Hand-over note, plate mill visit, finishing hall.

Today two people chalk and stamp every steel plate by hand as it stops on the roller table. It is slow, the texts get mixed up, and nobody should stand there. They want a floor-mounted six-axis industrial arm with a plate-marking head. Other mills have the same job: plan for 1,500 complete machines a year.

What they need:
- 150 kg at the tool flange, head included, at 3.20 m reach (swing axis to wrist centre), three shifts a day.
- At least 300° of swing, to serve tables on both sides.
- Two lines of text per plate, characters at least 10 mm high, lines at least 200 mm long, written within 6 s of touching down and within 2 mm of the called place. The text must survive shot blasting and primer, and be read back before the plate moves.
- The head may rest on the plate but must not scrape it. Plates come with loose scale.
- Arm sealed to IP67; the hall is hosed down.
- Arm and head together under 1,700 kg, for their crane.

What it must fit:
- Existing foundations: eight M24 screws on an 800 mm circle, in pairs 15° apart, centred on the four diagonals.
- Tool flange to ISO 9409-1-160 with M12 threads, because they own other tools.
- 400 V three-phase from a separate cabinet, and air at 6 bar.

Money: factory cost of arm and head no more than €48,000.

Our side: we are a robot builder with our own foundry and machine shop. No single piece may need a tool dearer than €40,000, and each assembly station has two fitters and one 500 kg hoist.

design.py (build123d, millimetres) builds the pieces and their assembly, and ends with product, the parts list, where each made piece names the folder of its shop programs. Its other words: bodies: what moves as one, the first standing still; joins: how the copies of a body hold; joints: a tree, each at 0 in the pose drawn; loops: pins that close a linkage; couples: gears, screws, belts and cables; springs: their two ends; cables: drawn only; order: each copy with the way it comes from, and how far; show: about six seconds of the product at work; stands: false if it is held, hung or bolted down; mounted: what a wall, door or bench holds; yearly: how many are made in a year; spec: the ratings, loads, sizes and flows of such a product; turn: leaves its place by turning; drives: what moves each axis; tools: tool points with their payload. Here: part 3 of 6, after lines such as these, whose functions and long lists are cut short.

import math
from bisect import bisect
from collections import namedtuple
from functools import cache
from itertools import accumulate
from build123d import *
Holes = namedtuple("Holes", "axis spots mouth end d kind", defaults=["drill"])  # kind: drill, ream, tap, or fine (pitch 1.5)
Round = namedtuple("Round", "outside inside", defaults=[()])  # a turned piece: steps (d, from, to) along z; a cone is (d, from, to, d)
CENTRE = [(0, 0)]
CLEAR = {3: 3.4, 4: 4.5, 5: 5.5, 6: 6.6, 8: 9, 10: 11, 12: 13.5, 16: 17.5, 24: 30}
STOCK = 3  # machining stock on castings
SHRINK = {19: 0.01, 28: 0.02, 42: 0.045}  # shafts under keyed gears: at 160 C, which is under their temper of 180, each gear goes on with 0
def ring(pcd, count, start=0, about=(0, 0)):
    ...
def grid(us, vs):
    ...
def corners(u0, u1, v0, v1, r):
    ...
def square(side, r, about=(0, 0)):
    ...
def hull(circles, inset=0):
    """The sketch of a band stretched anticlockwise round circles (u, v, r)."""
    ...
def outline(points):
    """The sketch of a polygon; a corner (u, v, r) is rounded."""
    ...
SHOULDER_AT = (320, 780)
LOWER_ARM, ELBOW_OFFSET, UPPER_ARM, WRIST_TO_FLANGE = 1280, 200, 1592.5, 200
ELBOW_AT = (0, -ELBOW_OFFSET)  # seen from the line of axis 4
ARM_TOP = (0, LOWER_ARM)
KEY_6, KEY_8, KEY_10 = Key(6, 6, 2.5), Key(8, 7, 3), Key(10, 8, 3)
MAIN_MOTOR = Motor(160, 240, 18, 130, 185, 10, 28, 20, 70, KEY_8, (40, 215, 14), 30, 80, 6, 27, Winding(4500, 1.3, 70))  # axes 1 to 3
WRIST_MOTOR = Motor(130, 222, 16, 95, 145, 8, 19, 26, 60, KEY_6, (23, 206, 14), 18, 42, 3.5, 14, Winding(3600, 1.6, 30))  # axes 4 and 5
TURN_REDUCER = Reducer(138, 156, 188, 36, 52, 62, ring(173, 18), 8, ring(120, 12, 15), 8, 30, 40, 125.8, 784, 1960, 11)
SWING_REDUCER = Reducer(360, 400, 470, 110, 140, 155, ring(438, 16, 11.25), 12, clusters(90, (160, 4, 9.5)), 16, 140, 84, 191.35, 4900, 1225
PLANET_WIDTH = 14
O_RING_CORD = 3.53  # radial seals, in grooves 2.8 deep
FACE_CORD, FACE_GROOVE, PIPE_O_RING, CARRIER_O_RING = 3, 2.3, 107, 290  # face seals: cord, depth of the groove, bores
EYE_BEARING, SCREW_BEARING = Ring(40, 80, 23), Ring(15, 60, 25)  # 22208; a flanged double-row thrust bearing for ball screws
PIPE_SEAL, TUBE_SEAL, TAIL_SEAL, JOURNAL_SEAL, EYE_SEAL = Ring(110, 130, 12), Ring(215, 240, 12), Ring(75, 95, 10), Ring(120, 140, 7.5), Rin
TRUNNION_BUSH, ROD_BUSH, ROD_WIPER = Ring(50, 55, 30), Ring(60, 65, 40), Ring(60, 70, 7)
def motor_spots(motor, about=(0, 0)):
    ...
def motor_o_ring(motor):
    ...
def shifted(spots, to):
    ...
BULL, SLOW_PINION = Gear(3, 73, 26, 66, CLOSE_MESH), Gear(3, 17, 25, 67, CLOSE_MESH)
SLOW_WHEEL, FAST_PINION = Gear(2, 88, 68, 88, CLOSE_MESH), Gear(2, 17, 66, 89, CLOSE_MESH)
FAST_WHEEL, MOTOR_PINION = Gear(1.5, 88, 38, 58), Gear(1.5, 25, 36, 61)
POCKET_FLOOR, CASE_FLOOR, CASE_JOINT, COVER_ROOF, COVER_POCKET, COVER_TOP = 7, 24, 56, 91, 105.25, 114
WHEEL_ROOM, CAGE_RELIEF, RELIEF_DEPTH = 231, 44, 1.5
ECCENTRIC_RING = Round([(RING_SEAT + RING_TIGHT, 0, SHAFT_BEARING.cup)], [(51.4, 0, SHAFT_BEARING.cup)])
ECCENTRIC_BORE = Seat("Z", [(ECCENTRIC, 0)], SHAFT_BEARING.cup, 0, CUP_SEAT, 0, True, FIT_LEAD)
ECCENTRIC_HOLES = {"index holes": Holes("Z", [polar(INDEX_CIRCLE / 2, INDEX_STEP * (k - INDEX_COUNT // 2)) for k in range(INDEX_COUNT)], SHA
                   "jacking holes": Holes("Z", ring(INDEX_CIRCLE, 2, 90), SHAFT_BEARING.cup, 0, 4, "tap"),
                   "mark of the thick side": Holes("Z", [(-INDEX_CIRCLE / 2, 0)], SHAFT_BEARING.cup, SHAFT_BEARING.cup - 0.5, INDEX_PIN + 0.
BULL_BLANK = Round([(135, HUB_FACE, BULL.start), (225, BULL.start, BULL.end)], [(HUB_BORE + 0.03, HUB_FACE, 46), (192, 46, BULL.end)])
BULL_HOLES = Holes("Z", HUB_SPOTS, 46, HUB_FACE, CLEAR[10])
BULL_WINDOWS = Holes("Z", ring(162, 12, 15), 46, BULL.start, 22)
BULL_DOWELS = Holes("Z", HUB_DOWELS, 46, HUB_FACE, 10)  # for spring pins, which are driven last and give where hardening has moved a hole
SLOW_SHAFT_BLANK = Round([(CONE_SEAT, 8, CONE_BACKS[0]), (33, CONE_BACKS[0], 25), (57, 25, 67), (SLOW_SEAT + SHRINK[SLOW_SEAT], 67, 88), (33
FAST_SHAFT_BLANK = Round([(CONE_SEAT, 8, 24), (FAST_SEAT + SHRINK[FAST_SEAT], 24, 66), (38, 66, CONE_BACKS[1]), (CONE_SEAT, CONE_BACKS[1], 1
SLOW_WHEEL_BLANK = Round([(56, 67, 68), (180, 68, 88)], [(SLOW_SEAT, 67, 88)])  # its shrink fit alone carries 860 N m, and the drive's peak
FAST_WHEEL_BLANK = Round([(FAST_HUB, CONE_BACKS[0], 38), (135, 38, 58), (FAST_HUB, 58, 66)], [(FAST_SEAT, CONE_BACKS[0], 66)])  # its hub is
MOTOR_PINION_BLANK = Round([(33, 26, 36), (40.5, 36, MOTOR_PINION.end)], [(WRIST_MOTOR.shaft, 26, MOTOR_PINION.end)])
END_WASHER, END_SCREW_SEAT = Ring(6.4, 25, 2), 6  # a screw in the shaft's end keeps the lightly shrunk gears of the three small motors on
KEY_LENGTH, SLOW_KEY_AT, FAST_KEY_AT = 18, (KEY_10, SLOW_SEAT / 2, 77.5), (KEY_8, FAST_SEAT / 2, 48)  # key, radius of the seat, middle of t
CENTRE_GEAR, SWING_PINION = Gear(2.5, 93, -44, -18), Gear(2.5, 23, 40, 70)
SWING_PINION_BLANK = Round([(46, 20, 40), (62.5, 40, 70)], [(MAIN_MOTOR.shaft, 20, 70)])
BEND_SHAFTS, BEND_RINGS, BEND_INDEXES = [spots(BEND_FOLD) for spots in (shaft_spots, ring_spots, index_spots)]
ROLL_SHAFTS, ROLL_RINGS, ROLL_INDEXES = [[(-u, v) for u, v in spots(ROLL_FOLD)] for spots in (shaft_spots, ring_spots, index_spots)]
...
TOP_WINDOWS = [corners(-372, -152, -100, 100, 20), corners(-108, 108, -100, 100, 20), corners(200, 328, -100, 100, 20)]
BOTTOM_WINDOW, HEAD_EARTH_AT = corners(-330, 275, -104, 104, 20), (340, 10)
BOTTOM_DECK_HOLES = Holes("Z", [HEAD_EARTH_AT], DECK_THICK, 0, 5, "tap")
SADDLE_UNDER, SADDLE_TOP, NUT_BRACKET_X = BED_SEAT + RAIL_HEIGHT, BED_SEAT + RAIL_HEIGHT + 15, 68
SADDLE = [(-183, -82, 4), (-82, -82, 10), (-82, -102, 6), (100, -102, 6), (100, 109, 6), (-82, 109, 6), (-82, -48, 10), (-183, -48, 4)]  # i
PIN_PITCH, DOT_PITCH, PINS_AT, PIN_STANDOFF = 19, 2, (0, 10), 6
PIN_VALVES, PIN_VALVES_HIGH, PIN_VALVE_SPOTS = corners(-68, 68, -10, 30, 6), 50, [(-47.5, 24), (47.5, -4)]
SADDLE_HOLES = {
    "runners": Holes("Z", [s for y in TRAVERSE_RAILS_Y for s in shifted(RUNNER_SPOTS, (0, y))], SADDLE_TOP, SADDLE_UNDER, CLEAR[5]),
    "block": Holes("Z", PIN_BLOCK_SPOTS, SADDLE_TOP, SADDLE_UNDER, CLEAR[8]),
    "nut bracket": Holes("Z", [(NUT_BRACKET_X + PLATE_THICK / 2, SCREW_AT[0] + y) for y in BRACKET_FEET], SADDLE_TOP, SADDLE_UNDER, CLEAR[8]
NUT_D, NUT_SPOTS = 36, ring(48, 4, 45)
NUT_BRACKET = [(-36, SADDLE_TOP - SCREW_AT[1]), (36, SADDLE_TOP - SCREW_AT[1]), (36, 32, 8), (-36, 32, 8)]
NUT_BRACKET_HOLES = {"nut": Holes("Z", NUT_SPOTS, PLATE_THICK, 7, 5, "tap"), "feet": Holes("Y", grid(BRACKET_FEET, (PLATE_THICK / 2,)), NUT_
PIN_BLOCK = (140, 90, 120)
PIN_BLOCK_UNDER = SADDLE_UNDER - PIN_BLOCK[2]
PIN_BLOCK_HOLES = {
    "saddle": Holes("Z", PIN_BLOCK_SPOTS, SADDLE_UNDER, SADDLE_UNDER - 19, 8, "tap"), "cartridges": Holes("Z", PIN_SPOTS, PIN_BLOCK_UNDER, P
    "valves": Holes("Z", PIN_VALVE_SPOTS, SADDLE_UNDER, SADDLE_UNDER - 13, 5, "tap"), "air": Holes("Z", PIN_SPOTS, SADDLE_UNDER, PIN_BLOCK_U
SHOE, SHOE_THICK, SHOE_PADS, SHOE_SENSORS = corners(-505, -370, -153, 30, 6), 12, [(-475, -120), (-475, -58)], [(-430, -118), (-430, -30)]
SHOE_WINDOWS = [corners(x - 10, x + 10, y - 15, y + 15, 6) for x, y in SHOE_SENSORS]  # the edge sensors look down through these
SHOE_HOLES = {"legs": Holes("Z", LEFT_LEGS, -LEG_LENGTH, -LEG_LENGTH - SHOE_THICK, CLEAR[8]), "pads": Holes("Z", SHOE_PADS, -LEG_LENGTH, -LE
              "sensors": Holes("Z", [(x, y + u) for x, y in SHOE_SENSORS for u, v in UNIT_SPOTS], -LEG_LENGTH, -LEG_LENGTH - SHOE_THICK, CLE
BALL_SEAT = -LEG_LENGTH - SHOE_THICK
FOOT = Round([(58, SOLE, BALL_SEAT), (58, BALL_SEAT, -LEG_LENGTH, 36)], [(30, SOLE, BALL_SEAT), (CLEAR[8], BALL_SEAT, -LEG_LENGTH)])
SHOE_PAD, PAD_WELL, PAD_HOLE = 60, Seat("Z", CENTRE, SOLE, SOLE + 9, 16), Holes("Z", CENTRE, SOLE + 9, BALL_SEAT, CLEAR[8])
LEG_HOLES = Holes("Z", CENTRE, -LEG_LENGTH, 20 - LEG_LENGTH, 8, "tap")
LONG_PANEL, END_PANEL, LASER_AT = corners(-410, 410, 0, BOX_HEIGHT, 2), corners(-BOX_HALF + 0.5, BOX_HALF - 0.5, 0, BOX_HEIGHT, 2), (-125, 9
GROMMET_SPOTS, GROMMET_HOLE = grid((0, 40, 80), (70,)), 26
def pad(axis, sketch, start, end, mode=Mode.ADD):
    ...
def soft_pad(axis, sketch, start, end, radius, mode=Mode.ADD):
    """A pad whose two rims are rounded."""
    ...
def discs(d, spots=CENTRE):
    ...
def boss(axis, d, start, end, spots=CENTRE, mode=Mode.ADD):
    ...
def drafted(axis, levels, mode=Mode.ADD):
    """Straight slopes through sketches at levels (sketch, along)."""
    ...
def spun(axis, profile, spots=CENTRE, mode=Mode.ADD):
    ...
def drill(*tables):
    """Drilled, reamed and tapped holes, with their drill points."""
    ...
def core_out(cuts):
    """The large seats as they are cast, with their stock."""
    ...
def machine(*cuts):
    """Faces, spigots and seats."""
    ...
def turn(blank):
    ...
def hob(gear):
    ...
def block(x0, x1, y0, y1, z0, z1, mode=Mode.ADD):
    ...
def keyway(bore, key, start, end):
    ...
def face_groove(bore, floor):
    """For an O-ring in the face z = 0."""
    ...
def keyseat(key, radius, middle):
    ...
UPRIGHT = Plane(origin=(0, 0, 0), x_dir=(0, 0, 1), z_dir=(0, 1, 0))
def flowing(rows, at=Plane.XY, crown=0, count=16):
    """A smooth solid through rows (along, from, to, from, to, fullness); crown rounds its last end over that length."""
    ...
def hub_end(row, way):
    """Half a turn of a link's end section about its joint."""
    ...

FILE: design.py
# ================================================================== base and frame
def base_outside():
    half = FOOT_QUARTER + [(-x, y, r) for x, y, r in FOOT_QUARTER[::-1]]
    foot = half + [(-x, -y, r) for x, y, r in half]
    with BuildPart() as base:
        drafted("Z", [(outline([(x * f, y * f, r) for x, y, r in foot]), z) for f, z in ((1, PAD_HEIGHT), (0.995, FOOT_HEIGHT - 5), (0.98, FOOT_HEIGHT))])
        spun("Z", BASE_HUB)
        spun("Z", [(0, -STOCK), (74, -STOCK), (77, PAD_HEIGHT), (0, PAD_HEIGHT)], ANCHOR_SPOTS)
        drafted("Z", [(hull(BASE_TAIL), PAD_HEIGHT), (hull(BASE_TAIL, 3.2), 162), (hull(BASE_TAIL, 9), 168)])
        drafted("Z", [(hull(corners(BASE_REAR - 2.5, -380, -170, 170, 18)), 150), (hull(corners(BASE_REAR - 1.5, -381, -169, 169, 18)), LID_LEVEL)])
        drafted("Z", [(hull(LID, -3), LID_LEVEL), (hull(LID, -2), LID_LEVEL + STOCK)])
        drafted("Z", [(hull(corners(-STOP_RADIUS - 50, 48 - STOP_RADIUS, -26, 26, 8)), 160), (hull(corners(-STOP_RADIUS - 22, 26 - STOP_RADIUS, -20, 20, 8)), 290)])  # the stop of axis 1
        drafted("Z", [(hull([(0, 230, r), (*SYNC_1, r)]), z) for r, z in ((17, FOOT_HEIGHT - 5), (12, BASE_SEAT - STOCK))])
    return base.part


def base_room():
    with BuildPart() as room:
        spun("Z", BASE_ROOM)
        pad("X", hull(TAIL_MOUTH), BASE_REAR - 10, BASE_REAR + 30)
        pad("X", hull(TAIL_ROOM), BASE_REAR + 22, BULKHEAD[0])
        drafted("X", [(hull(TAIL_ROOM, 3), BULKHEAD[1]), (hull(TAIL_ROOM), -150)])
        pad("Z", hull(LID_OPENING), 100, LID_LEVEL + STOCK)
        boss("X", CLAMP_D, *BULKHEAD, [CLAMP_AT])
        pad("X", hull([(*EARTH_AT, 8), (-160, 28, 12)]), EARTH_FACE + 2, EARTH_FACE + 20, Mode.SUBTRACT)
        boss("X", 14, EARTH_FACE - STOCK, EARTH_FACE + 2, [EARTH_AT], Mode.SUBTRACT)
        spun("Z", [(0, 149), (160, 149, 6), (190, 165), (0, 165)], mode=Mode.SUBTRACT)
        boss("Z", 98, 140, OIL_FLOOR + 10)
        boss("Z", 376, OIL_FLOOR + STOCK, BASE_SEAT + STOCK)
    return room.part


def base_casting():
    with BuildPart() as base:
        add(base_outside())
        add(base_room(), mode=Mode.SUBTRACT)
        core_out(BASE_CUTS)
    return base.part


def make_base():
    with BuildPart() as base:
        add(base_casting())
        machine(*BASE_CUTS.values())
        drill(*BASE_HOLES.values())
    return base.part


def make_base_lid():
    with BuildPart() as lid:
        extrude(hull(LID), COVER_SHEET)
        extrude(discs(CLEAR[6], LID_SPOTS), COVER_SHEET, mode=Mode.SUBTRACT)
        extrude(discs(BUTTON_D + 0.3, BUTTON_SPOTS), COVER_SHEET, mode=Mode.SUBTRACT)
    return lid.part


def make_connector_plate():
    with BuildPart() as plate:
        extrude(hull(PLATE), COVER_SHEET)
        extrude(discs(CLEAR[6], PLATE_SPOTS), COVER_SHEET, mode=Mode.SUBTRACT)
        extrude(Pos(*POWER_AT) * hull(POWER_INSERT, -1), COVER_SHEET, mode=Mode.SUBTRACT)
        extrude(discs(CLEAR[5], shifted(POWER_SPOTS, POWER_AT)), COVER_SHEET, mode=Mode.SUBTRACT)
        for socket in (BASE_SOCKET, TOOL_SOCKET, AIR_INLET):
            extrude(discs(socket.thread + 0.4, socket.spots), COVER_SHEET, mode=Mode.SUBTRACT)
    return plate.part


def gasket(rim, opening, spots):
    with BuildPart() as sheet:
        extrude(hull(rim), GASKET_SHEET)
        extrude(hull(opening), GASKET_SHEET, mode=Mode.SUBTRACT)
        extrude(discs(CLEAR[6], spots), GASKET_SHEET, mode=Mode.SUBTRACT)
    return sheet.part


def make_lid_gasket():
    return gasket(LID, LID_OPENING, LID_SPOTS)


def make_plate_gasket():
    return gasket(PLATE, TAIL_MOUTH, PLATE_SPOTS)


def make_centre_pipe():
    with BuildPart() as pipe:
        turn(CENTRE_PIPE)
        drill(PIPE_HOLES)
    return pipe.part


def make_stop_pin():
    with BuildPart() as pin:
        turn(STOP_PIN)
    return pin.part


def make_measurement_board():
    with BuildPart() as board:
        with BuildSketch():
            Rectangle(*BOARD_SIZE)
            with Locations(*BOARD_SPOTS):
                Circle(1.6, mode=Mode.SUBTRACT)
        extrude(amount=BOARD_THICK)
    return board.part


def make_brake_board():
    return make_measurement_board()


def frame_casting():
    with BuildPart() as frame:
        spun("Z", FRAME_DRUM)
        soft_pad("Z", hull(FRAME_DECK), 400, DECK, 8)
        spun("Z", [(0, FRAME_SEAT - 6), (68, FRAME_SEAT - 6, 5), (76, DECK - 3, 10), (0, DECK - 3)], [(STOP_RADIUS, 0)])
        pad("Z", hull(square(166, 12, MOTOR_1_AT)), 410, MOTOR_1_FACE + STOCK)
        spun("Y", SHOULDER_RING, [SHOULDER_AT])
        soft_pad("Y", outline(SHOULDER_WALL), *SHOULDER_WALL_SPAN, 10)
        soft_pad("Y", outline(LEDGE), *LEDGE_SPAN, 3)
        soft_pad("Y", outline(SYNC_LUG), -66, -46, 4)
        pad("Z", hull([(0, 230, 20), (*SYNC_1, 14)]), DECK - 24, DECK - 4)
        pad("Z", Pos(*FRONT_STOP_AT) * hull(corners(-33, 20, -20, 20, 8)), FRONT_STOP_FACE - 16, FRONT_STOP_FACE)
        pad("Z", Pos(*FRONT_STOP_AT) * hull(corners(-36, 34, -21, 21, 8)), FRONT_STOP_FACE, FRONT_STOP_FACE + 16, Mode.SUBTRACT)
        soft_pad("Y", outline([(REAR_STOP_FACE, 520), (410, 575), (410, 592), (REAR_STOP_FACE, 592, 4)]), REAR_STOP_AT[0] - 35, -100, 3)
        add([flowing([(z, x + shift, x + shift + RIB_THICK, *rest) for z, x, *rest in BUTTRESS], UPRIGHT, count=8) for shift in (-5, 55)])
        for rows in (OUTER_CRADLE, INNER_CRADLE):
            add(flowing(rows, UPRIGHT, crown=59, count=24))
        spun("Y", [(0, -438), (26, -438, 3), (32, -400), (0, -400)], CRADLE_BOSSES)
        boss("Z", 250, 340, GEAR_ROOF, mode=Mode.SUBTRACT)  # room for the centre gear
        boss("Z", 287, 340, FRAME_SEAT + 2, mode=Mode.SUBTRACT)
        boss("Z", SWING_REDUCER.carrier - 2 * STOCK, 340, FRAME_SEAT - 2, mode=Mode.SUBTRACT)
        boss("Z", 116, 380, DECK, mode=Mode.SUBTRACT)
        boss("Z", 141, DECK, 450, mode=Mode.SUBTRACT)
        boss("Z", 28.6, FRAME_CUTS["screw wells"].mouth, DECK, FRAME_CUTS["screw wells"].spots, Mode.SUBTRACT)
        boss("Z", 70, PINION_FLOOR, 450, [MOTOR_1_AT], Mode.SUBTRACT)
        boss("Y", 210, -70, SPUR_FLOOR, [SHOULDER_AT], Mode.SUBTRACT)  # room for the reducer's spur gears
        boss("Y", 68, -70, MOTOR_FACE + 10, [SHOULDER_AT], Mode.SUBTRACT)
        core_out(FRAME_CUTS)
    return frame.part


def make_frame():
    with BuildPart() as frame:
        add(frame_casting())
        machine(*FRAME_CUTS.values())
        drill(*FRAME_HOLES.values())
    return frame.part


def trunk_leg():
    with BuildSketch() as leg:
        add(outline(TRUNK_LEG))
        add(discs(CLEAR[6], TRUNK_LEG_SCREWS), mode=Mode.SUBTRACT)
        add(discs(CLEAR[8], TRUNK_LEG_DOWELS), mode=Mode.SUBTRACT)
    return leg.sketch


def trunk_shelf():
    with BuildSketch() as shelf:
        add(outline(SHELF))
        Circle(GLAND_THREAD / 2 + 0.25, mode=Mode.SUBTRACT)
    return shelf.sketch


def make_trunk_bracket():
    with BuildSketch() as bend:
        Circle(TRUNK_BEND + TRUNK_SHEET)
        Circle(TRUNK_BEND, mode=Mode.SUBTRACT)
        Rectangle(TRUNK_BEND + TRUNK_SHEET, TRUNK_BEND + TRUNK_SHEET, align=(Align.MAX, Align.MIN), mode=Mode.INTERSECT)
    with BuildPart() as bracket:
        pad("Y", trunk_leg(), TRUNK_LEG_BACK, TRUNK_LEG_FACE)
        pad("X", Pos(*TRUNK_BEND_AT) * bend.sketch, *SHELF_ROOT)
        pad("Z", trunk_shelf(), SHELF_UNDER, SHELF_TOP)
    return bracket.part


# ================================================================== lower arm and balancer
@cache
def arm_outside():
    with BuildPart() as arm:
        add(flowing(ARM_ROWS, UPRIGHT, count=22))
        add([hub_end(ARM_ROWS[0], 1), hub_end(ARM_ROWS[-1], -1)])
        pad("X", outline(ARM_FLAT), -200, 200, Mode.SUBTRACT)
        spun("Y", [(0, -225), (312, -225), (268, ARM_FACE + 7), (0, ARM_FACE + 7)])
        block(-150, 150, ELBOW_RELIEF, -140, NOTCH_SPAN[1], LOWER_ARM + 150, Mode.SUBTRACT)
        spun("Y", [(0, -226), (256, -226), (252, ELBOW_FACE + 7), (0, ELBOW_FACE + 7)], [ARM_TOP])
        drafted("Y", [(hull(EAR, 2), EAR_FACE - STOCK), (hull(EAR), ARM_PARTING + 0.5), (hull(EAR, 4), -150)])
        spun("Y", [(0, ARM_PARTING), (64, ARM_PARTING), (58, -153), (0, -153)], [EAR_HEEL])
        for x, z in ARM_PADS:
            drafted("Y", [(hull(corners(x - 33, x + 33, z - 19, z + 19, 16), inset), y) for inset, y in ((0, -338), (3, -350))])
        for spots in ARM_BOSSES:
            top = -361 if spots[0][1] < LOWER_ARM / 4 else -348
            drafted("Y", [(hull([(*spot, d / 2) for spot in spots]) if spots[1:] else discs(d, spots), y) for d, y in ((19, top), (23, top + 12))])
        drafted("Y", [(hull(ARM_LUG), -265), (hull(ARM_LUG, 2), -314)])
        pad("X", outline([(NOTCH_FLOOR, NOTCH_SPAN[0], 6), (NOTCH_FLOOR, NOTCH_SPAN[1], 6), (-140, NOTCH_SPAN[1] + 10), (-140, NOTCH_SPAN[0] - 10)]), -150, 150, Mode.SUBTRACT)
        drafted("Y", [(hull(corners(*ELBOW_STOP_FACES, ELBOW_STOP_AT[1] - half, ELBOW_STOP_AT[1] + half, 3)), y) for half, y in ((36, NOTCH_FLOOR - 2), (33, -148))])
        for seat in (ARM_HOLES["sync 2"], ARM_HOLES["sync 3"]):
            drafted("Y", [(hull(square(side, 6, seat.spots[0])), y) for side, y in ((24, NOTCH_FLOOR - 2), (20, seat.mouth))])
        drafted("Y", [(hull(corners(110, DAMPER_FACE, DAMPER_AT[1] - half, DAMPER_AT[1] + half, 3)), y) for half, y in ((38, ARM_PARTING + 0.5), (34, -152))])
    return arm.part


def arm_openings():
    with BuildPart() as openings:
        for opening, floor in ((LOW_OPENING, ARM_FLOOR), (TOP_OPENING, ELBOW_FLOOR)):
            drafted("Y", [(hull(opening, 8), floor - STOCK), (hull(opening, 1), floor - 11), (hull(opening), ARM_PARTING + 2), (hull(opening, 3), -400)])
    return openings.solids()


@cache
def arm_core():
    with BuildPart() as core:
        add(flowing(ARM_ROOM, UPRIGHT, count=18))
        add(arm_openings())
        pad("X", outline([(NOTCH_FLOOR - 16, NOTCH_SPAN[0] - 10, 20), (NOTCH_FLOOR - 16, NOTCH_SPAN[1] + 10, 10), (ELBOW_RELIEF - 14, NOTCH_SPAN[1] + 22, 6), (ELBOW_RELIEF - 14, LOWER_ARM),
                          (-150, LOWER_ARM), (-150, NOTCH_SPAN[0] - 26)]), -150, 150, Mode.SUBTRACT)
        spun("Y", [(0, ELBOW_FLOOR - STOCK), (182, ELBOW_FLOOR - STOCK), (190, -150), (0, -150)], [ARM_TOP], Mode.SUBTRACT)
    return core.part


def ear_core():
    with BuildPart() as core:
        pad("Y", outline(EAR_ROOM), *EAR_SLOT)
        boss("Y", 48, EAR_PAD - 2, EAR_SLOT[1], [EAR_AT], Mode.SUBTRACT)
    return core.part


def arm_casting():
    with BuildPart() as arm:
        add(arm_outside())
        add(arm_core(), mode=Mode.SUBTRACT)
        add(ear_core(), mode=Mode.SUBTRACT)
    return arm.part


def make_lower_arm():
    with BuildPart() as arm:
        add(arm_casting())
        machine(*ARM_CUTS.values())
        drill(*ARM_HOLES.values())
    return arm.part


def make_damper():
    wide, long, high = DAMPER_SIZE
    shape = corners(-wide / 2, wide / 2, -long / 2, long / 2, 8)
    with BuildPart() as damper:
        drafted("Z", [(hull(shape), 0), (hull(shape, 1), high - 3), (hull(shape, 4), high)])
        boss("Z", DAMPER_SLEEVE.outside[0][0] - 0.3, 0, high, DAMPER_SPOTS, Mode.SUBTRACT)
        spun("Z", [(0, 6), (13, 6), (14, high), (0, high)], DAMPER_SPOTS, Mode.SUBTRACT)
    return damper.part


def can_outside():
    with BuildPart() as can:
        spun("X", CAN)
        spun("Y", [(0, -CAN_BOSS), (84, 2 - CAN_BOSS, 5), (104, -130), (104, 130), (84, CAN_BOSS - 2, 5), (0, CAN_BOSS)])
    return can.part


def can_core():
    seats = [(OUTER_SPRING.outer + 4, SPRING_WALL, 1.5), *[(inner.outer + 4, spring.wall) for outer, inner in ((OUTER_SPRING, INNER_SPRING), (INNER_SPRING, CORE_SPRING)) for spring in (outer, inner)]]
    with BuildPart() as core:
        spun("X", [(0, CAN_REAR - 30), (CAN_BORE, CAN_REAR - 30), (CAN_BORE, SPRING_WALL - 24), *seats, (SLEEVE_SEAT - 2 * STOCK, CORE_SPRING.wall), (SLEEVE_SEAT - 2 * STOCK, CAN_FRONT + 30), (0, CAN_FRONT + 30)])
    return core.part


def make_balancer_housing():
    with BuildPart() as can:
        add(can_outside())
        add(can_core(), mode=Mode.SUBTRACT)
        machine(*CAN_CUTS.values())
        drill(*CAN_HOLES.values())
    return can.part


def end_plate_casting():
    with BuildPart() as plate:
        drafted("Z", [(outline([(*spot, 40) for spot in ring(d, 8, 22.5)]), z) for d, z in ((353, -STOCK), (351, END_PLATE_THICK + 2))])
        spun("Z", END_DISH)
        spun("Z", END_ROOM, mode=Mode.SUBTRACT)
    return plate.part


def make_balancer_end_plate():
    with BuildPart() as plate:
        add(end_plate_casting())
        machine(*END_PLATE_CUTS.values())
        drill(*END_PLATE_HOLES.values())
    return plate.part


def make_balancer_cap():
    with BuildPart() as cap:
        turn(END_CAP)
        drill(END_CAP_HOLES)
    return cap.part


def piston_casting():
    with BuildPart() as piston:
        spun("Z", PISTON)
    return piston.part


def make_piston():
    with BuildPart() as piston:
        add(piston_casting())
        machine(*PISTON_CUTS.values())
        drill(PISTON_HOLES)
    return piston.part


def make_piston_rod():
    with BuildPart() as rod:
        extrude(discs(ROD_D), ROD_LENGTH)
        machine(ROD_NOSE)
        drill(*ROD_HOLES.values())
    return rod.part


def make_guide_sleeve():
    with BuildPart() as sleeve:
        turn(GUIDE_SLEEVE)
        machine(SLEEVE_WELLS)
        drill(SLEEVE_HOLES)
    return sleeve.part


def coil(spring):
    with BuildPart() as tube:
        with BuildSketch():
            Circle(spring.outer / 2)
            Circle(spring.outer / 2 - spring.wire, mode=Mode.SUBTRACT)
        extrude(amount=spring.wall - spring.seat)
    return tube.part


def make_outer_spring():
    return coil(OUTER_SPRING)


def make_inner_spring():
    return coil(INNER_SPRING)


def make_core_spring():
    return coil(CORE_SPRING)

def eye_outside():
    with BuildPart() as eye:
        drafted("Z", [(hull(EYE, abs(side)), side * (EYE_HALF + STOCK)) for side in (-1, 0, 1)])
    return eye.part


def make_rod_eye():
    with BuildPart() as eye:
        add(eye_outside())
        machine(*EYE_CUTS.values())
        drill(EYE_HOLES, NIPPLE_HOLE)
    return eye.part


def make_eye_cover():
    with BuildPart() as cover:
        turn(EYE_COVER)
    return cover.part


def make_eye_spacer():
    with BuildPart() as spacer:
        turn(EYE_SPACER)
    return spacer.part


def make_eye_shaft():
    with BuildPart() as shaft:
        turn(EYE_SHAFT)
    return shaft.part


def make_trunnion_shaft():
    with BuildPart() as shaft:
        turn(TRUNNION_SHAFT)
    return shaft.part


# ================================================================== upper arm and wrist
def housing_casting():
    joint = ROLL_CASE - CASE_JOINT - STOCK
    with BuildPart() as housing:
        spun("X", HOUSING_BARREL)
        soft_pad("Y", outline(HOUSING_WEB), -76, -36, 10)
        soft_pad("Y", hull(HOUSING_LUG), -110, -60, 4)
        for lug in STOP_LUGS:
            soft_pad("Y", outline(lug), LUG_END, -62, 3)
        for rib in HOUSING_RIBS:
            soft_pad("Y", hull(rib), -90, -60, 4)
        pad("Y", Pos(*ELBOW_AT) * hull([(0, -160, 18), (*SYNC_3, 12)]), ELBOW_CASE - 7, -80)
        pad("X", hull([(120, 0, 18), (*SYNC_4, 11)]), HOUSING_FRONT - 22, HOUSING_FRONT - 1)
        boss("X", 84, ROLL_CASE - 12, ROLL_CASE + STOCK, ROLL_RINGS)
        drafted("X", [(hull(ROLL_CASE_RIM, 8), ROLL_CASE - 1), (hull(ROLL_CASE_RIM), ROLL_CASE - 9), (hull(ROLL_CASE_RIM), joint)])
        pad("X", hull(square(130, 12, ROLL_SHAFTS[3])), ROLL_CASE - 12, ROLL_CASE + STOCK)
        pad("Y", hull(square(160, 12, ELBOW_AT)), -30, MOTOR_FACE + STOCK)
        for (x, y), long, wide in (*(((HOUSING_SPLITTER_AT[0] + u, 0), 13, 58) for u, v in ARM_SPLITTER.spots), (HOUSING_HOLDER_AT, 24, 68)):
            soft_pad("Z", hull(corners(x - long, x + long, y - wide, y + wide, 12)), 85, HOUSING_TOP, 4)
        spun("X", HOUSING_ROOM, mode=Mode.SUBTRACT)
        spun("Y", ELBOW_DRUM, [ELBOW_AT])
        block(-200, ROLL_CASE - CASE_JOINT, -130, -60, -270, -135, Mode.SUBTRACT)  # the drum stays behind the cover's face
        boss("X", 136, -98, 170, mode=Mode.SUBTRACT)  # the tube's way past the drum
        pad("X", hull(ROLL_CASE_RIM, 22), ROLL_CASE - CASE_FLOOR, joint, Mode.SUBTRACT)
        boss("X", WHEEL_ROOM - 2, ROLL_CASE - CASE_FLOOR, ROLL_CASE - CASE_FLOOR - STOCK)
        boss("X", 50, joint, ROLL_CASE + STOCK, ROLL_SHAFTS[3:], Mode.SUBTRACT)
        boss("Y", 204, -70, SPUR_FLOOR, [ELBOW_AT], Mode.SUBTRACT)  # room for the reducer's spur gears
        boss("Y", 68, -70, MOTOR_FACE + 10, [ELBOW_AT], Mode.SUBTRACT)
        core_out(HOUSING_CUTS)
    return housing.part


def make_arm_housing():
    with BuildPart() as housing:
        add(housing_casting())
        machine(*HOUSING_CUTS.values(), TUBE_SEAL_SEAT)
        drill(*HOUSING_HOLES.values())
    return housing.part


def roll_cover_casting():
    joint, roof, top = ROLL_CASE - CASE_JOINT + STOCK, ROLL_CASE - COVER_ROOF, ROLL_CASE - COVER_TOP
    with BuildPart() as cover:
        drafted("X", [(hull(ROLL_CASE_RIM, inset), x) for inset, x in ((0, joint), (1, joint - 30), (8, joint - 40), (40, top))])
        drafted("X", [(hull(ROLL_CASE_RIM, 21), joint), (hull(ROLL_CASE_RIM, 23), roof)], Mode.SUBTRACT)
        spun("X", [(0, roof), (84, roof), (82, top), (0, top)], mode=Mode.SUBTRACT)
    return cover.part


def make_roll_gear_cover():
    with BuildPart() as cover:
        add(roll_cover_casting())
        machine(*ROLL_COVER_CUTS.values(), ROLL_COVER_SLOT)
        drill(*ROLL_COVER_HOLES.values())
    return cover.part


def tube_outside():
    with BuildPart() as tube:
        spun("X", TUBE)
        drafted("Y", [(hull(HATCH_PAD, -8), -70), (hull(HATCH_PAD), HATCH_FACE - STOCK)])
        drafted("Y", [(hull([(*spot, r) for spot in TUBE_PAD_SPOTS]), y) for r, y in ((17, -86), (14, TUBE_PAD_FACE))])
        for x, z in TUBE_BOSSES:
            drafted("Z", [(hull([(x, -50, r), (x, -66, r)]), z * f) for r, f in ((11, 0.6), (9, 1.1))])
        drafted("Z", [(hull(corners(HOUSING_FRONT + 8, HOUSING_FRONT + 28, 88, SYNC_4[0] + 11, 4), abs(z) / 20), z) for z in (-11, 0, 11)])
    return tube.part


def tube_core():
    with BuildPart() as core:
        spun("X", TUBE_CORE)
        block(395, 545, -100, -84, -50, 50, Mode.SUBTRACT)  # metal for the hatch's screws
        drafted("Y", [(hull(HATCH_OPENING, -1), -60), (hull(HATCH_OPENING, 2), HATCH_FACE - 35)])
    return core.part


def make_arm_tube():
    with BuildPart() as tube:
        add(tube_outside())
        add(tube_core(), mode=Mode.SUBTRACT)
        machine(*TUBE_CUTS.values())
        drill(*TUBE_HOLES.values())
    return tube.part


def make_hatch():
    with BuildPart() as hatch:
        extrude(outline(HATCH), COVER_SHEET)
        extrude(discs(CLEAR[6], HATCH_SPOTS), COVER_SHEET, mode=Mode.SUBTRACT)
    return hatch.part


def extension_outside():
    with BuildPart() as extension:
        spun("X", EXTENSION)
    return extension.part


def extension_core():
    with BuildPart() as core:
        spun("X", [(0, TUBE_END - 30), (EXTENSION_BORE, TUBE_END - 30), (EXTENSION_BORE, 738, 4), (126, 748, 3), (126, 756, 3), (EXTENSION_BORE, 766, 4),
                   (EXTENSION_BORE, EXTENSION_END + 30), (0, EXTENSION_END + 30)])
    return core.part


def make_arm_extension():
    with BuildPart() as extension:
        add(extension_outside())
        add(extension_core(), mode=Mode.SUBTRACT)
        machine(*EXTENSION_CUTS.values())
        drill(*EXTENSION_HOLES.values())
    return extension.part


def wrist_casting():
    joint, motor = BEND_CASE - CASE_JOINT - STOCK, BEND_SHAFTS[3]
    with BuildPart() as wrist:
        add(flowing(WRIST_ROWS, count=12))
        spun("X", [(0, WRIST_REAR - STOCK), (FLANGE_D, WRIST_REAR - STOCK), (FLANGE_D, -482, 8), (170, -462), (0, -462)])
        drafted("Y", [(hull(GEAR_CHEEK, 7), -CHEEK), (hull(GEAR_CHEEK), -CHEEK - 7), (hull(GEAR_CHEEK), joint)])
        drafted("Y", [(hull(CABLE_CHEEK, 7), CHEEK), (hull(CABLE_CHEEK), CHEEK + 7), (hull(CABLE_CHEEK), CABLE_JOINT + STOCK)])
        for side in (-1, 1):
            spun("Y", [(0, side * (CHEEK_BOSS - STOCK)), (184, side * (CHEEK_BOSS - STOCK), 2), (188, side * (CHEEK + 4)), (0, side * (CHEEK + 4))])
        drafted("Y", [(hull(PLUG_ROOM, -4), PLUG_FLOOR - 8), (hull(PLUG_ROOM, -10), CHEEK + 1)])
        add(flowing(WRIST_ROOM, count=12), mode=Mode.SUBTRACT)
        boss("X", 38, -232, WRIST_BUFFER_FACE, WRIST_BUFFERS)
        pad("Y", hull(GEAR_CHEEK, GEAR_RIM), BEND_CASE - CASE_FLOOR, joint, Mode.SUBTRACT)
        boss("Y", 22, BEND_CASE - CASE_FLOOR, joint, BEND_COVER_SPOTS + BEND_DOWELS)
        boss("Y", WHEEL_ROOM - 2, BEND_CASE - CASE_FLOOR, BEND_CASE - CASE_FLOOR - STOCK)
        pad("Y", hull(CABLE_CHEEK, CABLE_RIM), CHEEK + 8, CABLE_JOINT + STOCK, Mode.SUBTRACT)
        boss("Y", 18, CHEEK + 8, CABLE_JOINT + STOCK, CABLE_COVER_SPOTS)
        pad("Y", hull(PLUG_ROOM), PLUG_FLOOR, CHEEK + 9, Mode.SUBTRACT)
        boss("Y", 182, CHEEK + 8, COLLAR_TOP)
        boss("Y", 16, CHEEK + 8, COUPLER_FOOT, WRIST_HOLES["coupler"].spots)
        soft_pad("Y", hull([(98, 0, 12), (*SYNC_5, 10)]), *SYNC_5_SPAN, 3)
        pad("Y", hull(square(164, 28, motor)), BEND_CASE - 2, CHEEK + 14, Mode.SUBTRACT)
        boss("Y", 70, -30, CHEEK + 14, [(-386, 0)], Mode.SUBTRACT)  # the cables' way past motor 5
        spun("X", [(0, WRIST_REAR - STOCK), (148, WRIST_REAR - STOCK), (148, -506), (176, -500, 6), (176, -450), (0, -450)], mode=Mode.SUBTRACT)
        spun("Y", [(0, BEND_CASE + 2), (84, BEND_CASE + 2, 4), (90, -CHEEK - 4), (0, -CHEEK - 4)], BEND_RINGS)
        pad("Y", hull(square(124, 12, motor)), BEND_CASE - 16, BEND_CASE + STOCK)
        pad("Z", outline(FEED_RIB), -FEED_RIB_WIDTH / 2, FEED_RIB_WIDTH / 2)
        boss("Y", 50, joint, 0, [motor], Mode.SUBTRACT)
        boss("Y", JOURNAL_SEAL.outer - 2 * STOCK, joint, CABLE_JOINT, mode=Mode.SUBTRACT)
        core_out(WRIST_CUTS)
    return wrist.part


def make_wrist_body():
    with BuildPart() as wrist:
        add(wrist_casting())
        machine(*WRIST_CUTS.values(), FORK)
        drill(*WRIST_HOLES.values())
    return wrist.part


def bend_cover_casting():
    joint, roof, top = BEND_CASE - CASE_JOINT + STOCK, BEND_CASE - COVER_ROOF, BEND_CASE - COVER_TOP
    with BuildPart() as room:
        drafted("Y", [*[(hull(GEAR_CHEEK, inset), joint - y) for inset, y in ((25, 0), (27, 17), (34, 30))], (hull(COVER_CROWN, 2), top + COVER_WALL)])
        for name, d in (("filler", 38), ("brackets", 16)):
            boss("Y", d, roof, top, BEND_COVER_HOLES[name].spots, Mode.SUBTRACT)
        boss("Y", 38, joint - 17, top, BEND_COVER_HOLES["drain"].spots, Mode.SUBTRACT)
        boss("Y", 88, roof, top, BEND_RINGS, Mode.SUBTRACT)
        for x, z in BEND_RINGS:
            block(x - 6, x + 6, top, roof, -130, 130, Mode.SUBTRACT)  # a rib across each bearing's boss
    with BuildPart() as cover:
        drafted("Y", [(hull(GEAR_CHEEK), joint), (hull(GEAR_CHEEK, 1), joint - 23), (hull(GEAR_CHEEK, 8), joint - 30), (hull(COVER_CROWN), top)])
        for spot, d in COVER_BOSSES:
            spun("Y", [(0, top + 2), (d + 4, top + 2), (d - 2, top - 3), (0, top - 3)], [spot])
        for lobes in zip(COVER_KIDNEY, COVER_KIDNEY[1:]):
            drafted("Y", [(hull(lobes), top), (hull(lobes, 1.5), top + 2)], Mode.SUBTRACT)
        add(room.part, mode=Mode.SUBTRACT)
    return cover.part


def make_wrist_gear_cover():
    with BuildPart() as cover:
        add(bend_cover_casting())
        machine(*BEND_COVER_CUTS.values(), BEND_COVER_SLOT)
        drill(*BEND_COVER_HOLES.values())
    return cover.part


def cable_cover_casting():
    with BuildPart() as room:
        drafted("Y", [(hull(CABLE_CHEEK, inset), CABLE_JOINT + y) for inset, y in ((8, -STOCK), (9, 19), (17, 27), (28, 31))])
        spun("Y", [(0, CABLE_JOINT - STOCK), (21, CABLE_JOINT - STOCK), (23, CABLE_JOINT + 33), (0, CABLE_JOINT + 33)], CABLE_COVER_SPOTS, mode=Mode.SUBTRACT)
    with BuildPart() as cover:
        drafted("Y", [(hull(CABLE_CHEEK, inset), CABLE_JOINT + y) for inset, y in ((0, -STOCK), (1, 22), (12, 33), (26, 38))])
        add(room.part, mode=Mode.SUBTRACT)
    return cover.part


def make_wrist_cable_cover():
    with BuildPart() as cover:
        add(cable_cover_casting())
        machine(*CABLE_COVER_CUTS.values())
        drill(CABLE_COVER_HOLES)
    return cover.part


def tilt_casting():
    with BuildPart() as tilt:
        pad("X", hull(square(138, 22)), TILT_REAR - STOCK, 100)
        spun("X", [(0, 97), (190, 97, 5), (190, TILT_FRONT + STOCK), (0, TILT_FRONT + STOCK)])
        boss("Y", 126, -TILT_BOSS, TILT_BOSS)
        boss("Y", 18, 56, SYNC_5_TOP, [SYNC_5_ARM])
        soft_pad("Z", hull(corners(20, 104, -32, 32, 8)), -74, 74, 3)
        pad("X", hull(corners(-50, 50, -58, 58, 20)), TILT_REAR - STOCK, MOTOR_6_FACE - STOCK, Mode.SUBTRACT)
        spun("X", [(0, 20), (42, 20), (42, 52), (76, 52, 6), (112, 66, 6), (112, 88), (118, 91), (118, 125), (0, 125)], mode=Mode.SUBTRACT)
        boss("Y", 46, 40, TILT_BOSS, mode=Mode.SUBTRACT)
        pad("X", hull([(46, 0, 8), (52, 0, 8)]), TILT_REAR - STOCK, 0, Mode.SUBTRACT)  # motor 6's leads lie here while the motor goes in
        core_out(TILT_CUTS)
    return tilt.part


def make_tilt_housing():
    with BuildPart() as tilt:
        add(tilt_casting())
        machine(*TILT_CUTS.values())
        drill(*TILT_HOLES.values())
    return tilt.part


def hood_casting():
    with BuildPart() as hood:
        drafted("X", [(hull(square(138, 22)), TILT_REAR + STOCK), (hull(square(138, 22), 4), HOOD_END)])
        fillet(hood.faces().sort_by(Axis.X)[0].edges(), 14)
        drafted("X", [(hull(square(118, 48), inset), x) for inset, x in ((0, TILT_REAR + STOCK), (3, HOOD_END + 16), (10, HOOD_END + 8))], Mode.SUBTRACT)
    return hood.part


def make_motor_hood():
    with BuildPart() as hood:
        add(hood_casting())
        machine(*HOOD_CUTS.values())
        drill(HOOD_HOLES, HOOD_SPARE)
    return hood.part


def make_gear_journal():
    with BuildPart() as journal:
        turn(GEAR_JOURNAL)
        drill(GEAR_JOURNAL_HOLES, GEAR_JOURNAL_DOWELS)
    return journal.part


def make_cable_journal():
    with BuildPart() as journal:
        turn(CABLE_JOURNAL)
        drill(CABLE_JOURNAL_HOLES, DRUM_HOLES)
    return journal.part


def make_lead_drum():
    pilot, under = CABLE_JOURNAL.inside[-1][0], DRUM_FLOOR - DRUM_WALL  # the floor clears the heads of the journal's screws
    bore, sleeve = pilot - 2 * DRUM_WALL, DRUM_SLEEVE.outside[0][0]
    with BuildPart() as drum:
        spun("Z", [(bore - 0.6, -DRUM_PILOT), (pilot - 1.6, -DRUM_PILOT), (pilot - 0.6, 1 - DRUM_PILOT), (pilot, under, 1.5), (DRUM_FLANGE, under), (DRUM_FLANGE, DRUM_FLOOR, 1), (bore, DRUM_FLOOR, 4)])
        with BuildSketch(Plane.XY.offset(DRUM_FLOOR)):
            SlotArc(Edge.make_circle((DRUM_D - DRUM_WALL) / 2, start_angle=DRUM_ARC[0], end_angle=sum(DRUM_ARC)), DRUM_WALL)
        extrude(amount=DRUM_TOP - DRUM_FLOOR, taper=0.6)
        fillet(drum.edges(Select.LAST).group_by(Axis.Z)[0], 0.8)
        spun("Z", [(0, 0), (13.5, 0), (14, under), (0, under)], DRUM_FEET)
        fillet(drum.edges(Select.LAST).group_by(Axis.Z)[-1], 0.8)
        spun("Z", [(0, 0), (sleeve + 0.1, 0), (sleeve + 0.5, DRUM_FLOOR), (0, DRUM_FLOOR)], DRUM_FEET, Mode.SUBTRACT)
    return drum.part


def make_tool_disc():
    with BuildPart() as disc:
        turn(TOOL_DISC)
        machine(DISC_WELLS)
        drill(*DISC_HOLES.values())
    return disc.part


# ================================================================== gears
def make_bull_wheel():
    with BuildPart() as wheel:
        turn(BULL_BLANK)
        drill(BULL_HOLES, BULL_DOWELS, BULL_WINDOWS)
        hob(BULL)
    return wheel.part


def keyed_gear(blank, gear, key):
    bore, start, end = blank.inside[0]
    with BuildPart() as wheel:
        turn(blank)
        keyway(bore, key, start, end)
        hob(gear)
    return wheel.part


def pinion_shaft(blank, gear, key_at):
    with BuildPart() as shaft:
        turn(blank)
        keyseat(*key_at)
        hob(gear)
    return shaft.part


def make_slow_shaft():
    return pinion_shaft(SLOW_SHAFT_BLANK, SLOW_PINION, SLOW_KEY_AT)

def make_fast_shaft():
    return pinion_shaft(FAST_SHAFT_BLANK, FAST_PINION, FAST_KEY_AT)


def make_slow_wheel():
    return keyed_gear(SLOW_WHEEL_BLANK, SLOW_WHEEL, KEY_10)


def make_fast_wheel():
    return keyed_gear(FAST_WHEEL_BLANK, FAST_WHEEL, KEY_8)


def make_eccentric_ring():
    with BuildPart() as eccentric:
        turn(ECCENTRIC_RING)
        machine(ECCENTRIC_BORE)
        drill(*ECCENTRIC_HOLES.values())
    return eccentric.part


def make_motor_pinion():
    return keyed_gear(MOTOR_PINION_BLANK, MOTOR_PINION, WRIST_MOTOR.key)


def make_swing_pinion():
    return keyed_gear(SWING_PINION_BLANK, SWING_PINION, MAIN_MOTOR.key)


# ================================================================== marking head
def make_stem_flange():
    with BuildPart() as flange:
        turn(STEM_FLANGE)
        drill(*STEM_HOLES.values())
    return flange.part


def make_stem_post():
    with BuildPart() as post:
        turn(STEM_POST)
        spun("Z", [*STEM_WAIST, (STEM_WAIST[-1][0], STEM_WAIST[0][1])], mode=Mode.SUBTRACT)
        drill(*STEM_POST_HOLES.values())
    return post.part


def make_outrigger():
    with BuildPart() as bar:
        extrude(outline(OUTRIGGER), OUTRIGGER_THICK)
        extrude(discs(STEM_D + 0.04), OUTRIGGER_THICK, mode=Mode.SUBTRACT)
        block(0, 70, -OUTRIGGER_SLIT / 2, OUTRIGGER_SLIT / 2, 0, OUTRIGGER_THICK, Mode.SUBTRACT)
        drill(*OUTRIGGER_HOLES.values())
    return bar.part


def make_hose_hanger():
    with BuildPart() as hanger:
        extrude(outline(HANGER), PLATE_THICK)
        drill(*HANGER_HOLES.values())
    return hanger.part


def block_casting():
    room, rib = corners(-89, 89, -66, 66, 44), corners(-44, 44, -70, -42, 8)
    with BuildPart() as carrier:
        drafted("Z", [(hull(BLOCK), BLOCK_FOOT - STOCK), (hull(BLOCK, 4), BLOCK_TOP + STOCK)])
        drafted("Z", [(hull(room), BLOCK_FOOT - STOCK), (hull(room, 6), BLOCK_TOP - 26), (hull(room, 12), BLOCK_TOP - 20)], Mode.SUBTRACT)
        drafted("Z", [(hull(rib), BLOCK_FOOT - STOCK), (hull(corners(-48, 48, -68, -38, 8)), BLOCK_TOP - 15)])  # for the rod's coupling
        spun("Z", [(0, POST_FOOT - 20), (96, POST_FOOT - 20, 8), (106, BLOCK_TOP - 15), (0, BLOCK_TOP - 15)])  # for the post's socket
        spun("Z", [(0, POST_FOOT + STOCK), (STEM_D - 12, POST_FOOT + STOCK, 4), (STEM_D - 2 * STOCK, BLOCK_TOP + STOCK), (0, BLOCK_TOP + STOCK)], mode=Mode.SUBTRACT)
    return carrier.part


def make_carrier_block():
    with BuildPart() as carrier:
        add(block_casting())
        machine(*BLOCK_CUTS.values())
        drill(*BLOCK_HOLES.values())
    return carrier.part


def make_runner_plate():
    with BuildPart() as plate:
        pad("Z", hull(RUNNER_PLATE), RUNNER_LEVEL, BLOCK_FOOT)
        drill(*RUNNER_PLATE_HOLES.values())
    return plate.part


def make_slide_plate():
    with BuildPart() as plate:
        pad("Z", outline(SLIDE_PLATE), SLIDE_UNDER, SLIDE_TOP)
        pad("Z", hull(SLIDE_WINDOW), SLIDE_UNDER, SLIDE_TOP, Mode.SUBTRACT)
        drill(*SLIDE_PLATE_HOLES.values())
    return plate.part


def make_bracket_foot():
    with BuildPart() as foot:
        pad("Z", hull(BRACKET_FOOT), BRACKET_LEVEL - RIB, BRACKET_LEVEL)
        for window in BRACKET_WINDOWS:
            pad("Z", hull(window), BRACKET_LEVEL - RIB, BRACKET_LEVEL, Mode.SUBTRACT)
        drill(*BRACKET_FOOT_HOLES.values())
    return foot.part


def make_bracket_rib():
    with BuildPart() as rib:
        block(-RIB / 2, RIB / 2, *RIB_SPAN, -RIB / 2, RIB / 2)
        drill(RIB_HOLES)
    return rib.part


def bored_plate(shape, bore, holes, *wells, thick=PLATE_THICK):
    with BuildPart() as plate:
        extrude(outline(shape), thick)
        extrude(discs(bore), thick, mode=Mode.SUBTRACT)
        machine(*wells)
        drill(*holes.values())
    return plate.part


def make_cylinder_plate():
    return bored_plate(CYLINDER_PLATE, CYLINDER_PILOT, CYLINDER_PLATE_HOLES, CYLINDER_WELLS)


def make_end_bracket():
    return bored_plate(END_BRACKET, BRACKET_BORE, END_BRACKET_HOLES, BRACKET_SEAT, thick=BRACKET_THICK)


def make_nut_bracket():
    return bored_plate(NUT_BRACKET, NUT_D, NUT_BRACKET_HOLES)


def make_stand():
    with BuildPart() as stand:
        extrude(outline(STAND), PLATE_THICK)
        extrude(outline(STAND_WINDOW), PLATE_THICK, mode=Mode.SUBTRACT)
        drill(*STAND_HOLES.values())
    return stand.part


def make_top_deck():
    with BuildPart() as deck:
        extrude(hull(DECK_OUTLINE), DECK_THICK)
        for window in TOP_WINDOWS:
            extrude(hull(window), DECK_THICK, mode=Mode.SUBTRACT)
        extrude(discs(CLEAR[8], STAND_DECK_SPOTS), DECK_THICK, mode=Mode.SUBTRACT)
    return deck.part


def make_bottom_deck():
    with BuildPart() as deck:
        extrude(hull(DECK_OUTLINE), DECK_THICK)
        extrude(hull(BOTTOM_WINDOW), DECK_THICK, mode=Mode.SUBTRACT)
        extrude(discs(CLEAR[10], BED_SPOTS), DECK_THICK, mode=Mode.SUBTRACT)
        drill(BOTTOM_DECK_HOLES)
    return deck.part


def make_traverse_bed():
    with BuildPart() as bed:
        pad("Z", hull(BED), BED_UNDER, BED_TOP)
        pad("Z", hull(MARKER_SLOT), BED_UNDER, BED_TOP, Mode.SUBTRACT)
        machine(*BED_SEATS.values(), BED_WELLS)
        drill(*BED_HOLES.values())
    return bed.part


def square_tube(size, *holes):
    side, wall, corner, length = size
    with BuildPart() as tube:
        with BuildSketch():
            RectangleRounded(side, side, corner)
            RectangleRounded(side - 2 * wall, side - 2 * wall, corner - wall, mode=Mode.SUBTRACT)
        extrude(amount=length)
        drill(*holes)
    return tube.part


def make_post():
    return square_tube(POST, *POST_HOLES.values())


def make_mast():
    return square_tube(MAST, MAST_HOLES)


def make_leg():
    with BuildPart() as leg:
        Box(LEG, LEG, LEG_LENGTH, align=(Align.CENTER, Align.CENTER, Align.MAX))
        drill(LEG_HOLES)
    return leg.part


def make_foot():
    with BuildPart() as foot:
        turn(FOOT)
    return foot.part


def make_shoe():
    with BuildPart() as shoe:
        pad("Z", hull(SHOE), -LEG_LENGTH - SHOE_THICK, -LEG_LENGTH)
        for window in SHOE_WINDOWS:
            pad("Z", hull(window), -LEG_LENGTH - SHOE_THICK, -LEG_LENGTH, Mode.SUBTRACT)
        drill(*SHOE_HOLES.values())
    return shoe.part


def make_shoe_pad():
    with BuildPart() as sole:
        with Locations((0, 0, SOLE)):
            Box(SHOE_PAD, SHOE_PAD, BALL_SEAT - SOLE, align=(Align.CENTER, Align.CENTER, Align.MIN))
        machine(PAD_WELL)
        drill(PAD_HOLE)
    return sole.part


def make_saddle():
    with BuildPart() as saddle:
        pad("Z", outline(SADDLE), SADDLE_UNDER, SADDLE_TOP)
        pad("Z", hull(PIN_VALVES, -2), SADDLE_UNDER, SADDLE_TOP, Mode.SUBTRACT)
        drill(*SADDLE_HOLES.values())
    return saddle.part


def make_pin_block():
    with BuildPart() as holder:
        with Locations((*PINS_AT, PIN_BLOCK_UNDER)):
            Box(*PIN_BLOCK, align=(Align.CENTER, Align.CENTER, Align.MIN))
        drill(*PIN_BLOCK_HOLES.values())
    return holder.part


def panel(shape, columns, *openings):
    with BuildPart() as sheet:
        extrude(hull(shape), PANEL)
        for opening in (discs(5.5, grid(columns, PANEL_LEVELS)), *openings):
            extrude(opening, PANEL, mode=Mode.SUBTRACT)
    return sheet.part


def make_front_panel():
    return panel(LONG_PANEL, POSTS_X, discs(CLEAR[5], shifted(UNIT_SPOTS, LASER_AT)))


def make_rear_panel():
    return panel(LONG_PANEL, POSTS_X)


def make_left_panel():
    return panel(END_PANEL, (-POST_Y, POST_Y), hull(square(94, 4, SCREW_AT)))


def make_right_panel():
    return panel(END_PANEL, (-POST_Y, POST_Y), discs(GROMMET_HOLE, GROMMET_SPOTS))


def make_camera_arm():
    with BuildPart() as arm:
        extrude(outline(CAMERA_ARM), CAMERA_ARM_THICK)
        extrude(hull(CAMERA_WINDOW), CAMERA_ARM_THICK, mode=Mode.SUBTRACT)
        drill(CAMERA_ARM_HOLES)
    return arm.part


# ================================================================== bought units
# Windings, the reducers' cranks, discs and teeth, and the balls of bearings, rails and screw aren't drawn
def motor_bays(motor):
    """Where rotor pack, brake and resolver lie behind the flange."""
    return [(-round(a * motor.length), -round(b * motor.length)) for a, b in ((0.12, 0.58), (0.66, 0.8), (0.84, 0.94))]


def make_motor_stator(motor):
    half, (pack, brake, resolver) = motor.side / 2, motor_bays(motor)
    notch, (thread_d, back, proud) = motor.pcd / 2 * math.sqrt(0.5) - motor.screw - 1, motor.socket
    with BuildPart() as stator:
        pad("Z", hull(square(motor.side, 12)), -motor.flange, 0)
        pad("Z", hull(square(motor.side - 8, 12)), brake[1], -motor.flange)
        soft_pad("Z", hull(square(motor.side, 12)), -motor.length, brake[1], 4)
        for quarter in range(4):
            pad("Z", Rot(0, 0, 90 * quarter) * hull(corners(notch, half + 20, notch, half + 20, 8)), -motor.length, -motor.flange, Mode.SUBTRACT)
            pad("Z", Rot(0, 0, 90 * quarter) * hull(corners(half - 8, half + 8, -notch + 10, -5, 3)), brake[1] + 12, -motor.flange - 36, Mode.SUBTRACT)
            pad("Z", Rot(0, 0, 90 * quarter) * hull(corners(half - 8, half + 8, 5, notch - 10, 3)), brake[1] + 12, -motor.flange - 36, Mode.SUBTRACT)
        boss("Z", motor.pilot - 0.03, 0, 2.5)
        face_groove(motor_o_ring(motor), -FACE_GROOVE)
        boss("Z", CLEAR[motor.screw], -motor.flange, 0, motor_spots(motor), Mode.SUBTRACT)
        boss("X", thread_d, half - 10, half + proud, [(0, -back)])  # keyed socket: power, brake and resolver
        boss("Z", motor.shaft + 6.06, resolver[1], 3, mode=Mode.SUBTRACT)
        for d, bay in ((0.5 * motor.side + 1, pack), (0.7 * motor.side, brake), (0.5 * motor.side, resolver)):
            boss("Z", d, *bay, mode=Mode.SUBTRACT)
    return stator.part


def shaft_end(motor):
    """Its tapped centre, DIN 332 D."""
    d, depth = {19: (6, 16), 28: (10, 22)}[motor.shaft]
    return Holes("Z", CENTRE, motor.reach, motor.reach - depth, d, "tap")


def make_motor_rotor(motor):
    pack, brake, resolver = motor_bays(motor)
    with BuildPart() as rotor:
        turn(Round([(motor.shaft + 6, resolver[1] + 1, pack[1] + 0.1), (0.5 * motor.side, pack[1] + 0.1, pack[0] - 0.1), (motor.shaft + 6, pack[0] - 0.1, motor.collar), (motor.shaft + SHRINK[motor.shaft], motor.collar, motor.reach)]))
        block(0, motor.shaft / 2 + motor.key.over, -motor.key.width / 2, motor.key.width / 2, motor.collar + 3, motor.reach - 3)
        drill(shaft_end(motor))
    return rotor.part


def make_motor_brake(motor):
    front, rear = motor_bays(motor)[1]
    with BuildPart() as brake:
        turn(Round([(0.7 * motor.side, rear, front - 8), (0.6 * motor.side, front - 8, front - 4), (0.7 * motor.side, front - 4, front)], [(motor.shaft + 6.4, rear, front)]))
    return brake.part


def make_motor_resolver(motor):
    front, rear = motor_bays(motor)[2]
    with BuildPart() as resolver:
        turn(Round([(0.5 * motor.side, rear, front)], [(motor.shaft + 7, rear, front)]))
    return resolver.part


def case_holes(unit):
    return Holes("Z", unit.case_spots, unit.front, unit.back, CLEAR[unit.case_screw])


def carrier_holes(unit):
    return Holes("Z", unit.out_spots, 0, 2 * unit.out_screw, unit.out_screw, "tap")


def races(unit, play):
    """The line between carrier and case: two angular-contact bearings with the pin ring between them."""
    d, long = unit.carrier + play, unit.length
    return [(d, 0.2 * long), (d - 20, 0.2 * long + 10), (d - 20, 0.85 * long - 10), (d, 0.85 * long), (d, long)]


def o_ring_place(unit):
    return unit.body / 2 - 1.2, unit.back + 5


def make_reducer_case(unit):
    groove = o_ring_place(unit)[1]
    with BuildPart() as case:
        spun("Z", [(unit.carrier + 0.1, 8), *races(unit, 0.1), (unit.body - 2, unit.length), (unit.body - 0.04, unit.length - 1),
                   (unit.body - 0.04, groove + 2.4), (unit.body - 5.6, groove + 2.4), (unit.body - 5.6, groove - 2.4), (unit.body - 0.04, groove - 2.4),
                   (unit.body - 0.04, unit.back), (unit.flange, unit.back), (unit.flange, unit.front), (unit.body, unit.front), (unit.body, 8)])
        drill(case_holes(unit))
        if unit is TURN_REDUCER:
            drill(case_holes(unit)._replace(spots=[(0, SYNC_6)]))
    return case.part


def make_reducer_carrier(unit):
    cranks = ring(unit.sun + unit.planet + 1, 3, 30)
    with BuildPart() as carrier:
        spun("Z", [(0, 0), (unit.carrier - 1, 0), (unit.carrier - 0.04, 0.5), *races(unit, -0.04), (0, unit.length)])
        boss("Z", unit.planet / 3, unit.length, unit.length + 1, cranks)
        boss("Z", unit.planet, unit.length + 1, unit.length + 1 + PLANET_WIDTH, cranks)
        boss("Z", unit.sun + 0.08, 0 if unit is SWING_REDUCER else unit.length - 30, unit.length, mode=Mode.SUBTRACT)
        drill(carrier_holes(unit))
        if unit is SWING_REDUCER:
            face_groove(CARRIER_O_RING, FACE_GROOVE)
    return carrier.part


def make_input_gear(unit, motor, gap):
    """From the motor's face, which lies gap behind the reducer's output face."""
    tip, screw, seat = gap - unit.length + 26, shaft_end(motor).d, motor.reach + END_SCREW_SEAT
    with BuildPart() as gear:
        turn(Round([(unit.sun, motor.collar, tip)], [(motor.shaft, motor.collar, motor.reach + 1)]))
        keyway(motor.shaft, motor.key, motor.collar, motor.reach)
        boss("Z", CLEAR[screw], motor.reach, tip, mode=Mode.SUBTRACT)
        if tip > seat + screw:
            boss("Z", 2 * screw, seat, tip, mode=Mode.SUBTRACT)
    return gear.part


def make_centre_gear():
    unit, gear = SWING_REDUCER, CENTRE_GEAR
    end = unit.length + 1 + PLANET_WIDTH
    with BuildPart() as wheel:
        turn(Round([(gear.module * (gear.teeth + 2), gear.start, gear.end), (unit.sun + 16, gear.end, -0.1), (unit.sun, -0.1, end)], [(PIPE_SEAL.bore + 4, gear.start, end)]))
        hob(gear)
    return wheel.part


def make_o_ring(unit):
    radius, level = o_ring_place(unit)
    with BuildPart() as o_ring:
        with Locations((0, 0, level)):
            Torus(radius, O_RING_CORD / 2)
    return o_ring.part


def make_face_ring(bore):
    with BuildPart() as o_ring:
        Torus((bore + FACE_CORD) / 2, FACE_CORD / 2)
    return o_ring.part


def roller_cone(size):
    """Where the rollers' cones meet on the axis, how far that is from a roller's middle, and a roller's own taper."""
    reach = (size.bore + size.outer) / 4 / math.sin(math.radians(size.lean))
    return size.width - 0.53 * size.cone - reach * math.cos(math.radians(size.lean)), reach, math.atan(size.roller / 2 / reach)


def make_bearing_cup(size):
    apex, reach, taper = roller_cone(size)
    race = lambda z: 0.08 + 2 * (z - apex) * math.tan(math.radians(size.lean) + taper)
    with BuildPart() as cup:
        spun("Z", [(race(0), 0), (size.outer, 0, 1), (size.outer, size.cup), (race(size.cup), size.cup)])
    return cup.part


def make_bearing_cone(size):
    apex, reach, taper = roller_cone(size)
    race = lambda z: 0.1 + 2 * (z - apex) * math.tan(math.radians(size.lean) - taper)
    front, low, middle, high = (size.width - part * size.cone for part in (1, 0.87, 0.53, 0.19))
    cage = [((size.bore + size.outer) / 2 + 0.4 * size.roller + 2 * z * math.tan(math.radians(size.lean)), middle + z) for z in (-0.41 * size.cone, 0.41 * size.cone)]
    lip, rib = race(low) + 0.24 * size.roller, race(high) + 0.7 * size.roller
    with BuildPart() as cone:
        spun("Z", cage + [(d - 0.24 * size.roller, z) for d, z in cage[::-1]])
        with Locations(*[Rot(0, 0, 360 * k / size.rollers) * Pos(0, 0, apex) * Rot(0, size.lean, 0) * Pos(0, 0, reach) for k in range(size.rollers)]):
            Cone(*[(reach + end * (high - low) / 2) * math.tan(taper) for end in (-1, 1)], high - low)
        spun("Z", [(size.bore, front), (lip, front), (lip, low), (race(low), low), (race(high), high), (rib, high), (rib, size.width), (size.bore, size.width, 1)])
    return cone.part


def make_bearing_ring(size, outer):
    middle, w = (size.bore + size.outer) / 2 + (0.06 if outer else 0), size.width
    seat, bulge = size.outer if outer else size.bore, (size.outer - size.bore) / 5
    edge = seat - 1 if outer else seat + 1
    with BuildPart() as race:
        spun("Z", [(seat, 0.5), (edge, 0), (middle, 0), (middle, 0.15 * w), (middle + bulge, 0.35 * w), (middle + bulge, 0.65 * w), (middle, 0.85 * w), (middle, w), (edge, w), (seat, w - 0.5)])
    return race.part

def make_screw_bearing(outer):
    races = SCREW_BEARING._replace(outer=36)
    with BuildPart() as race:
        add(make_bearing_ring(races, outer))
        if outer:
            spun("Z", [(races.outer - 2, 0), (SCREW_BEARING.outer, 0, 0.6), (SCREW_BEARING.outer, races.width, 0.6), (races.outer - 2, races.width)])
            boss("Z", CLEAR[6], 0, races.width, BEARING_SPOTS, Mode.SUBTRACT)
    return race.part


def make_lock_nut():
    with BuildPart() as nut:
        turn(Round([(21, 0, 1, 25), (25, 1, 5)], [(SCREW_BEARING.bore, 0, 5)]))
        with PolarLocations(12.5, 4):
            Box(4, 4, 10, mode=Mode.SUBTRACT)
    return nut.part


def make_rod_wiper():
    bore, outer, w = ROD_WIPER
    with BuildPart() as wiper:
        spun("Z", [(bore + 4, 0), (outer - 1, 0), (outer, 0.5), (outer, w), (bore + 5, w), (bore + 1.5, w + 3), (bore, w + 3), (bore, w + 2), (bore + 4, w - 3)])
    return wiper.part


def make_seal(size):
    bore, outer, w = size
    with BuildPart() as seal:
        spun("Z", [(bore + 2, 0), (outer - 1, 0), (outer, 0.5), (outer, w), (outer - 4, w), (outer - 4, 2), (bore + 6, 2), (bore + 5, 0.9 * w), (bore, 0.9 * w), (bore, 0.6 * w)])
    return seal.part
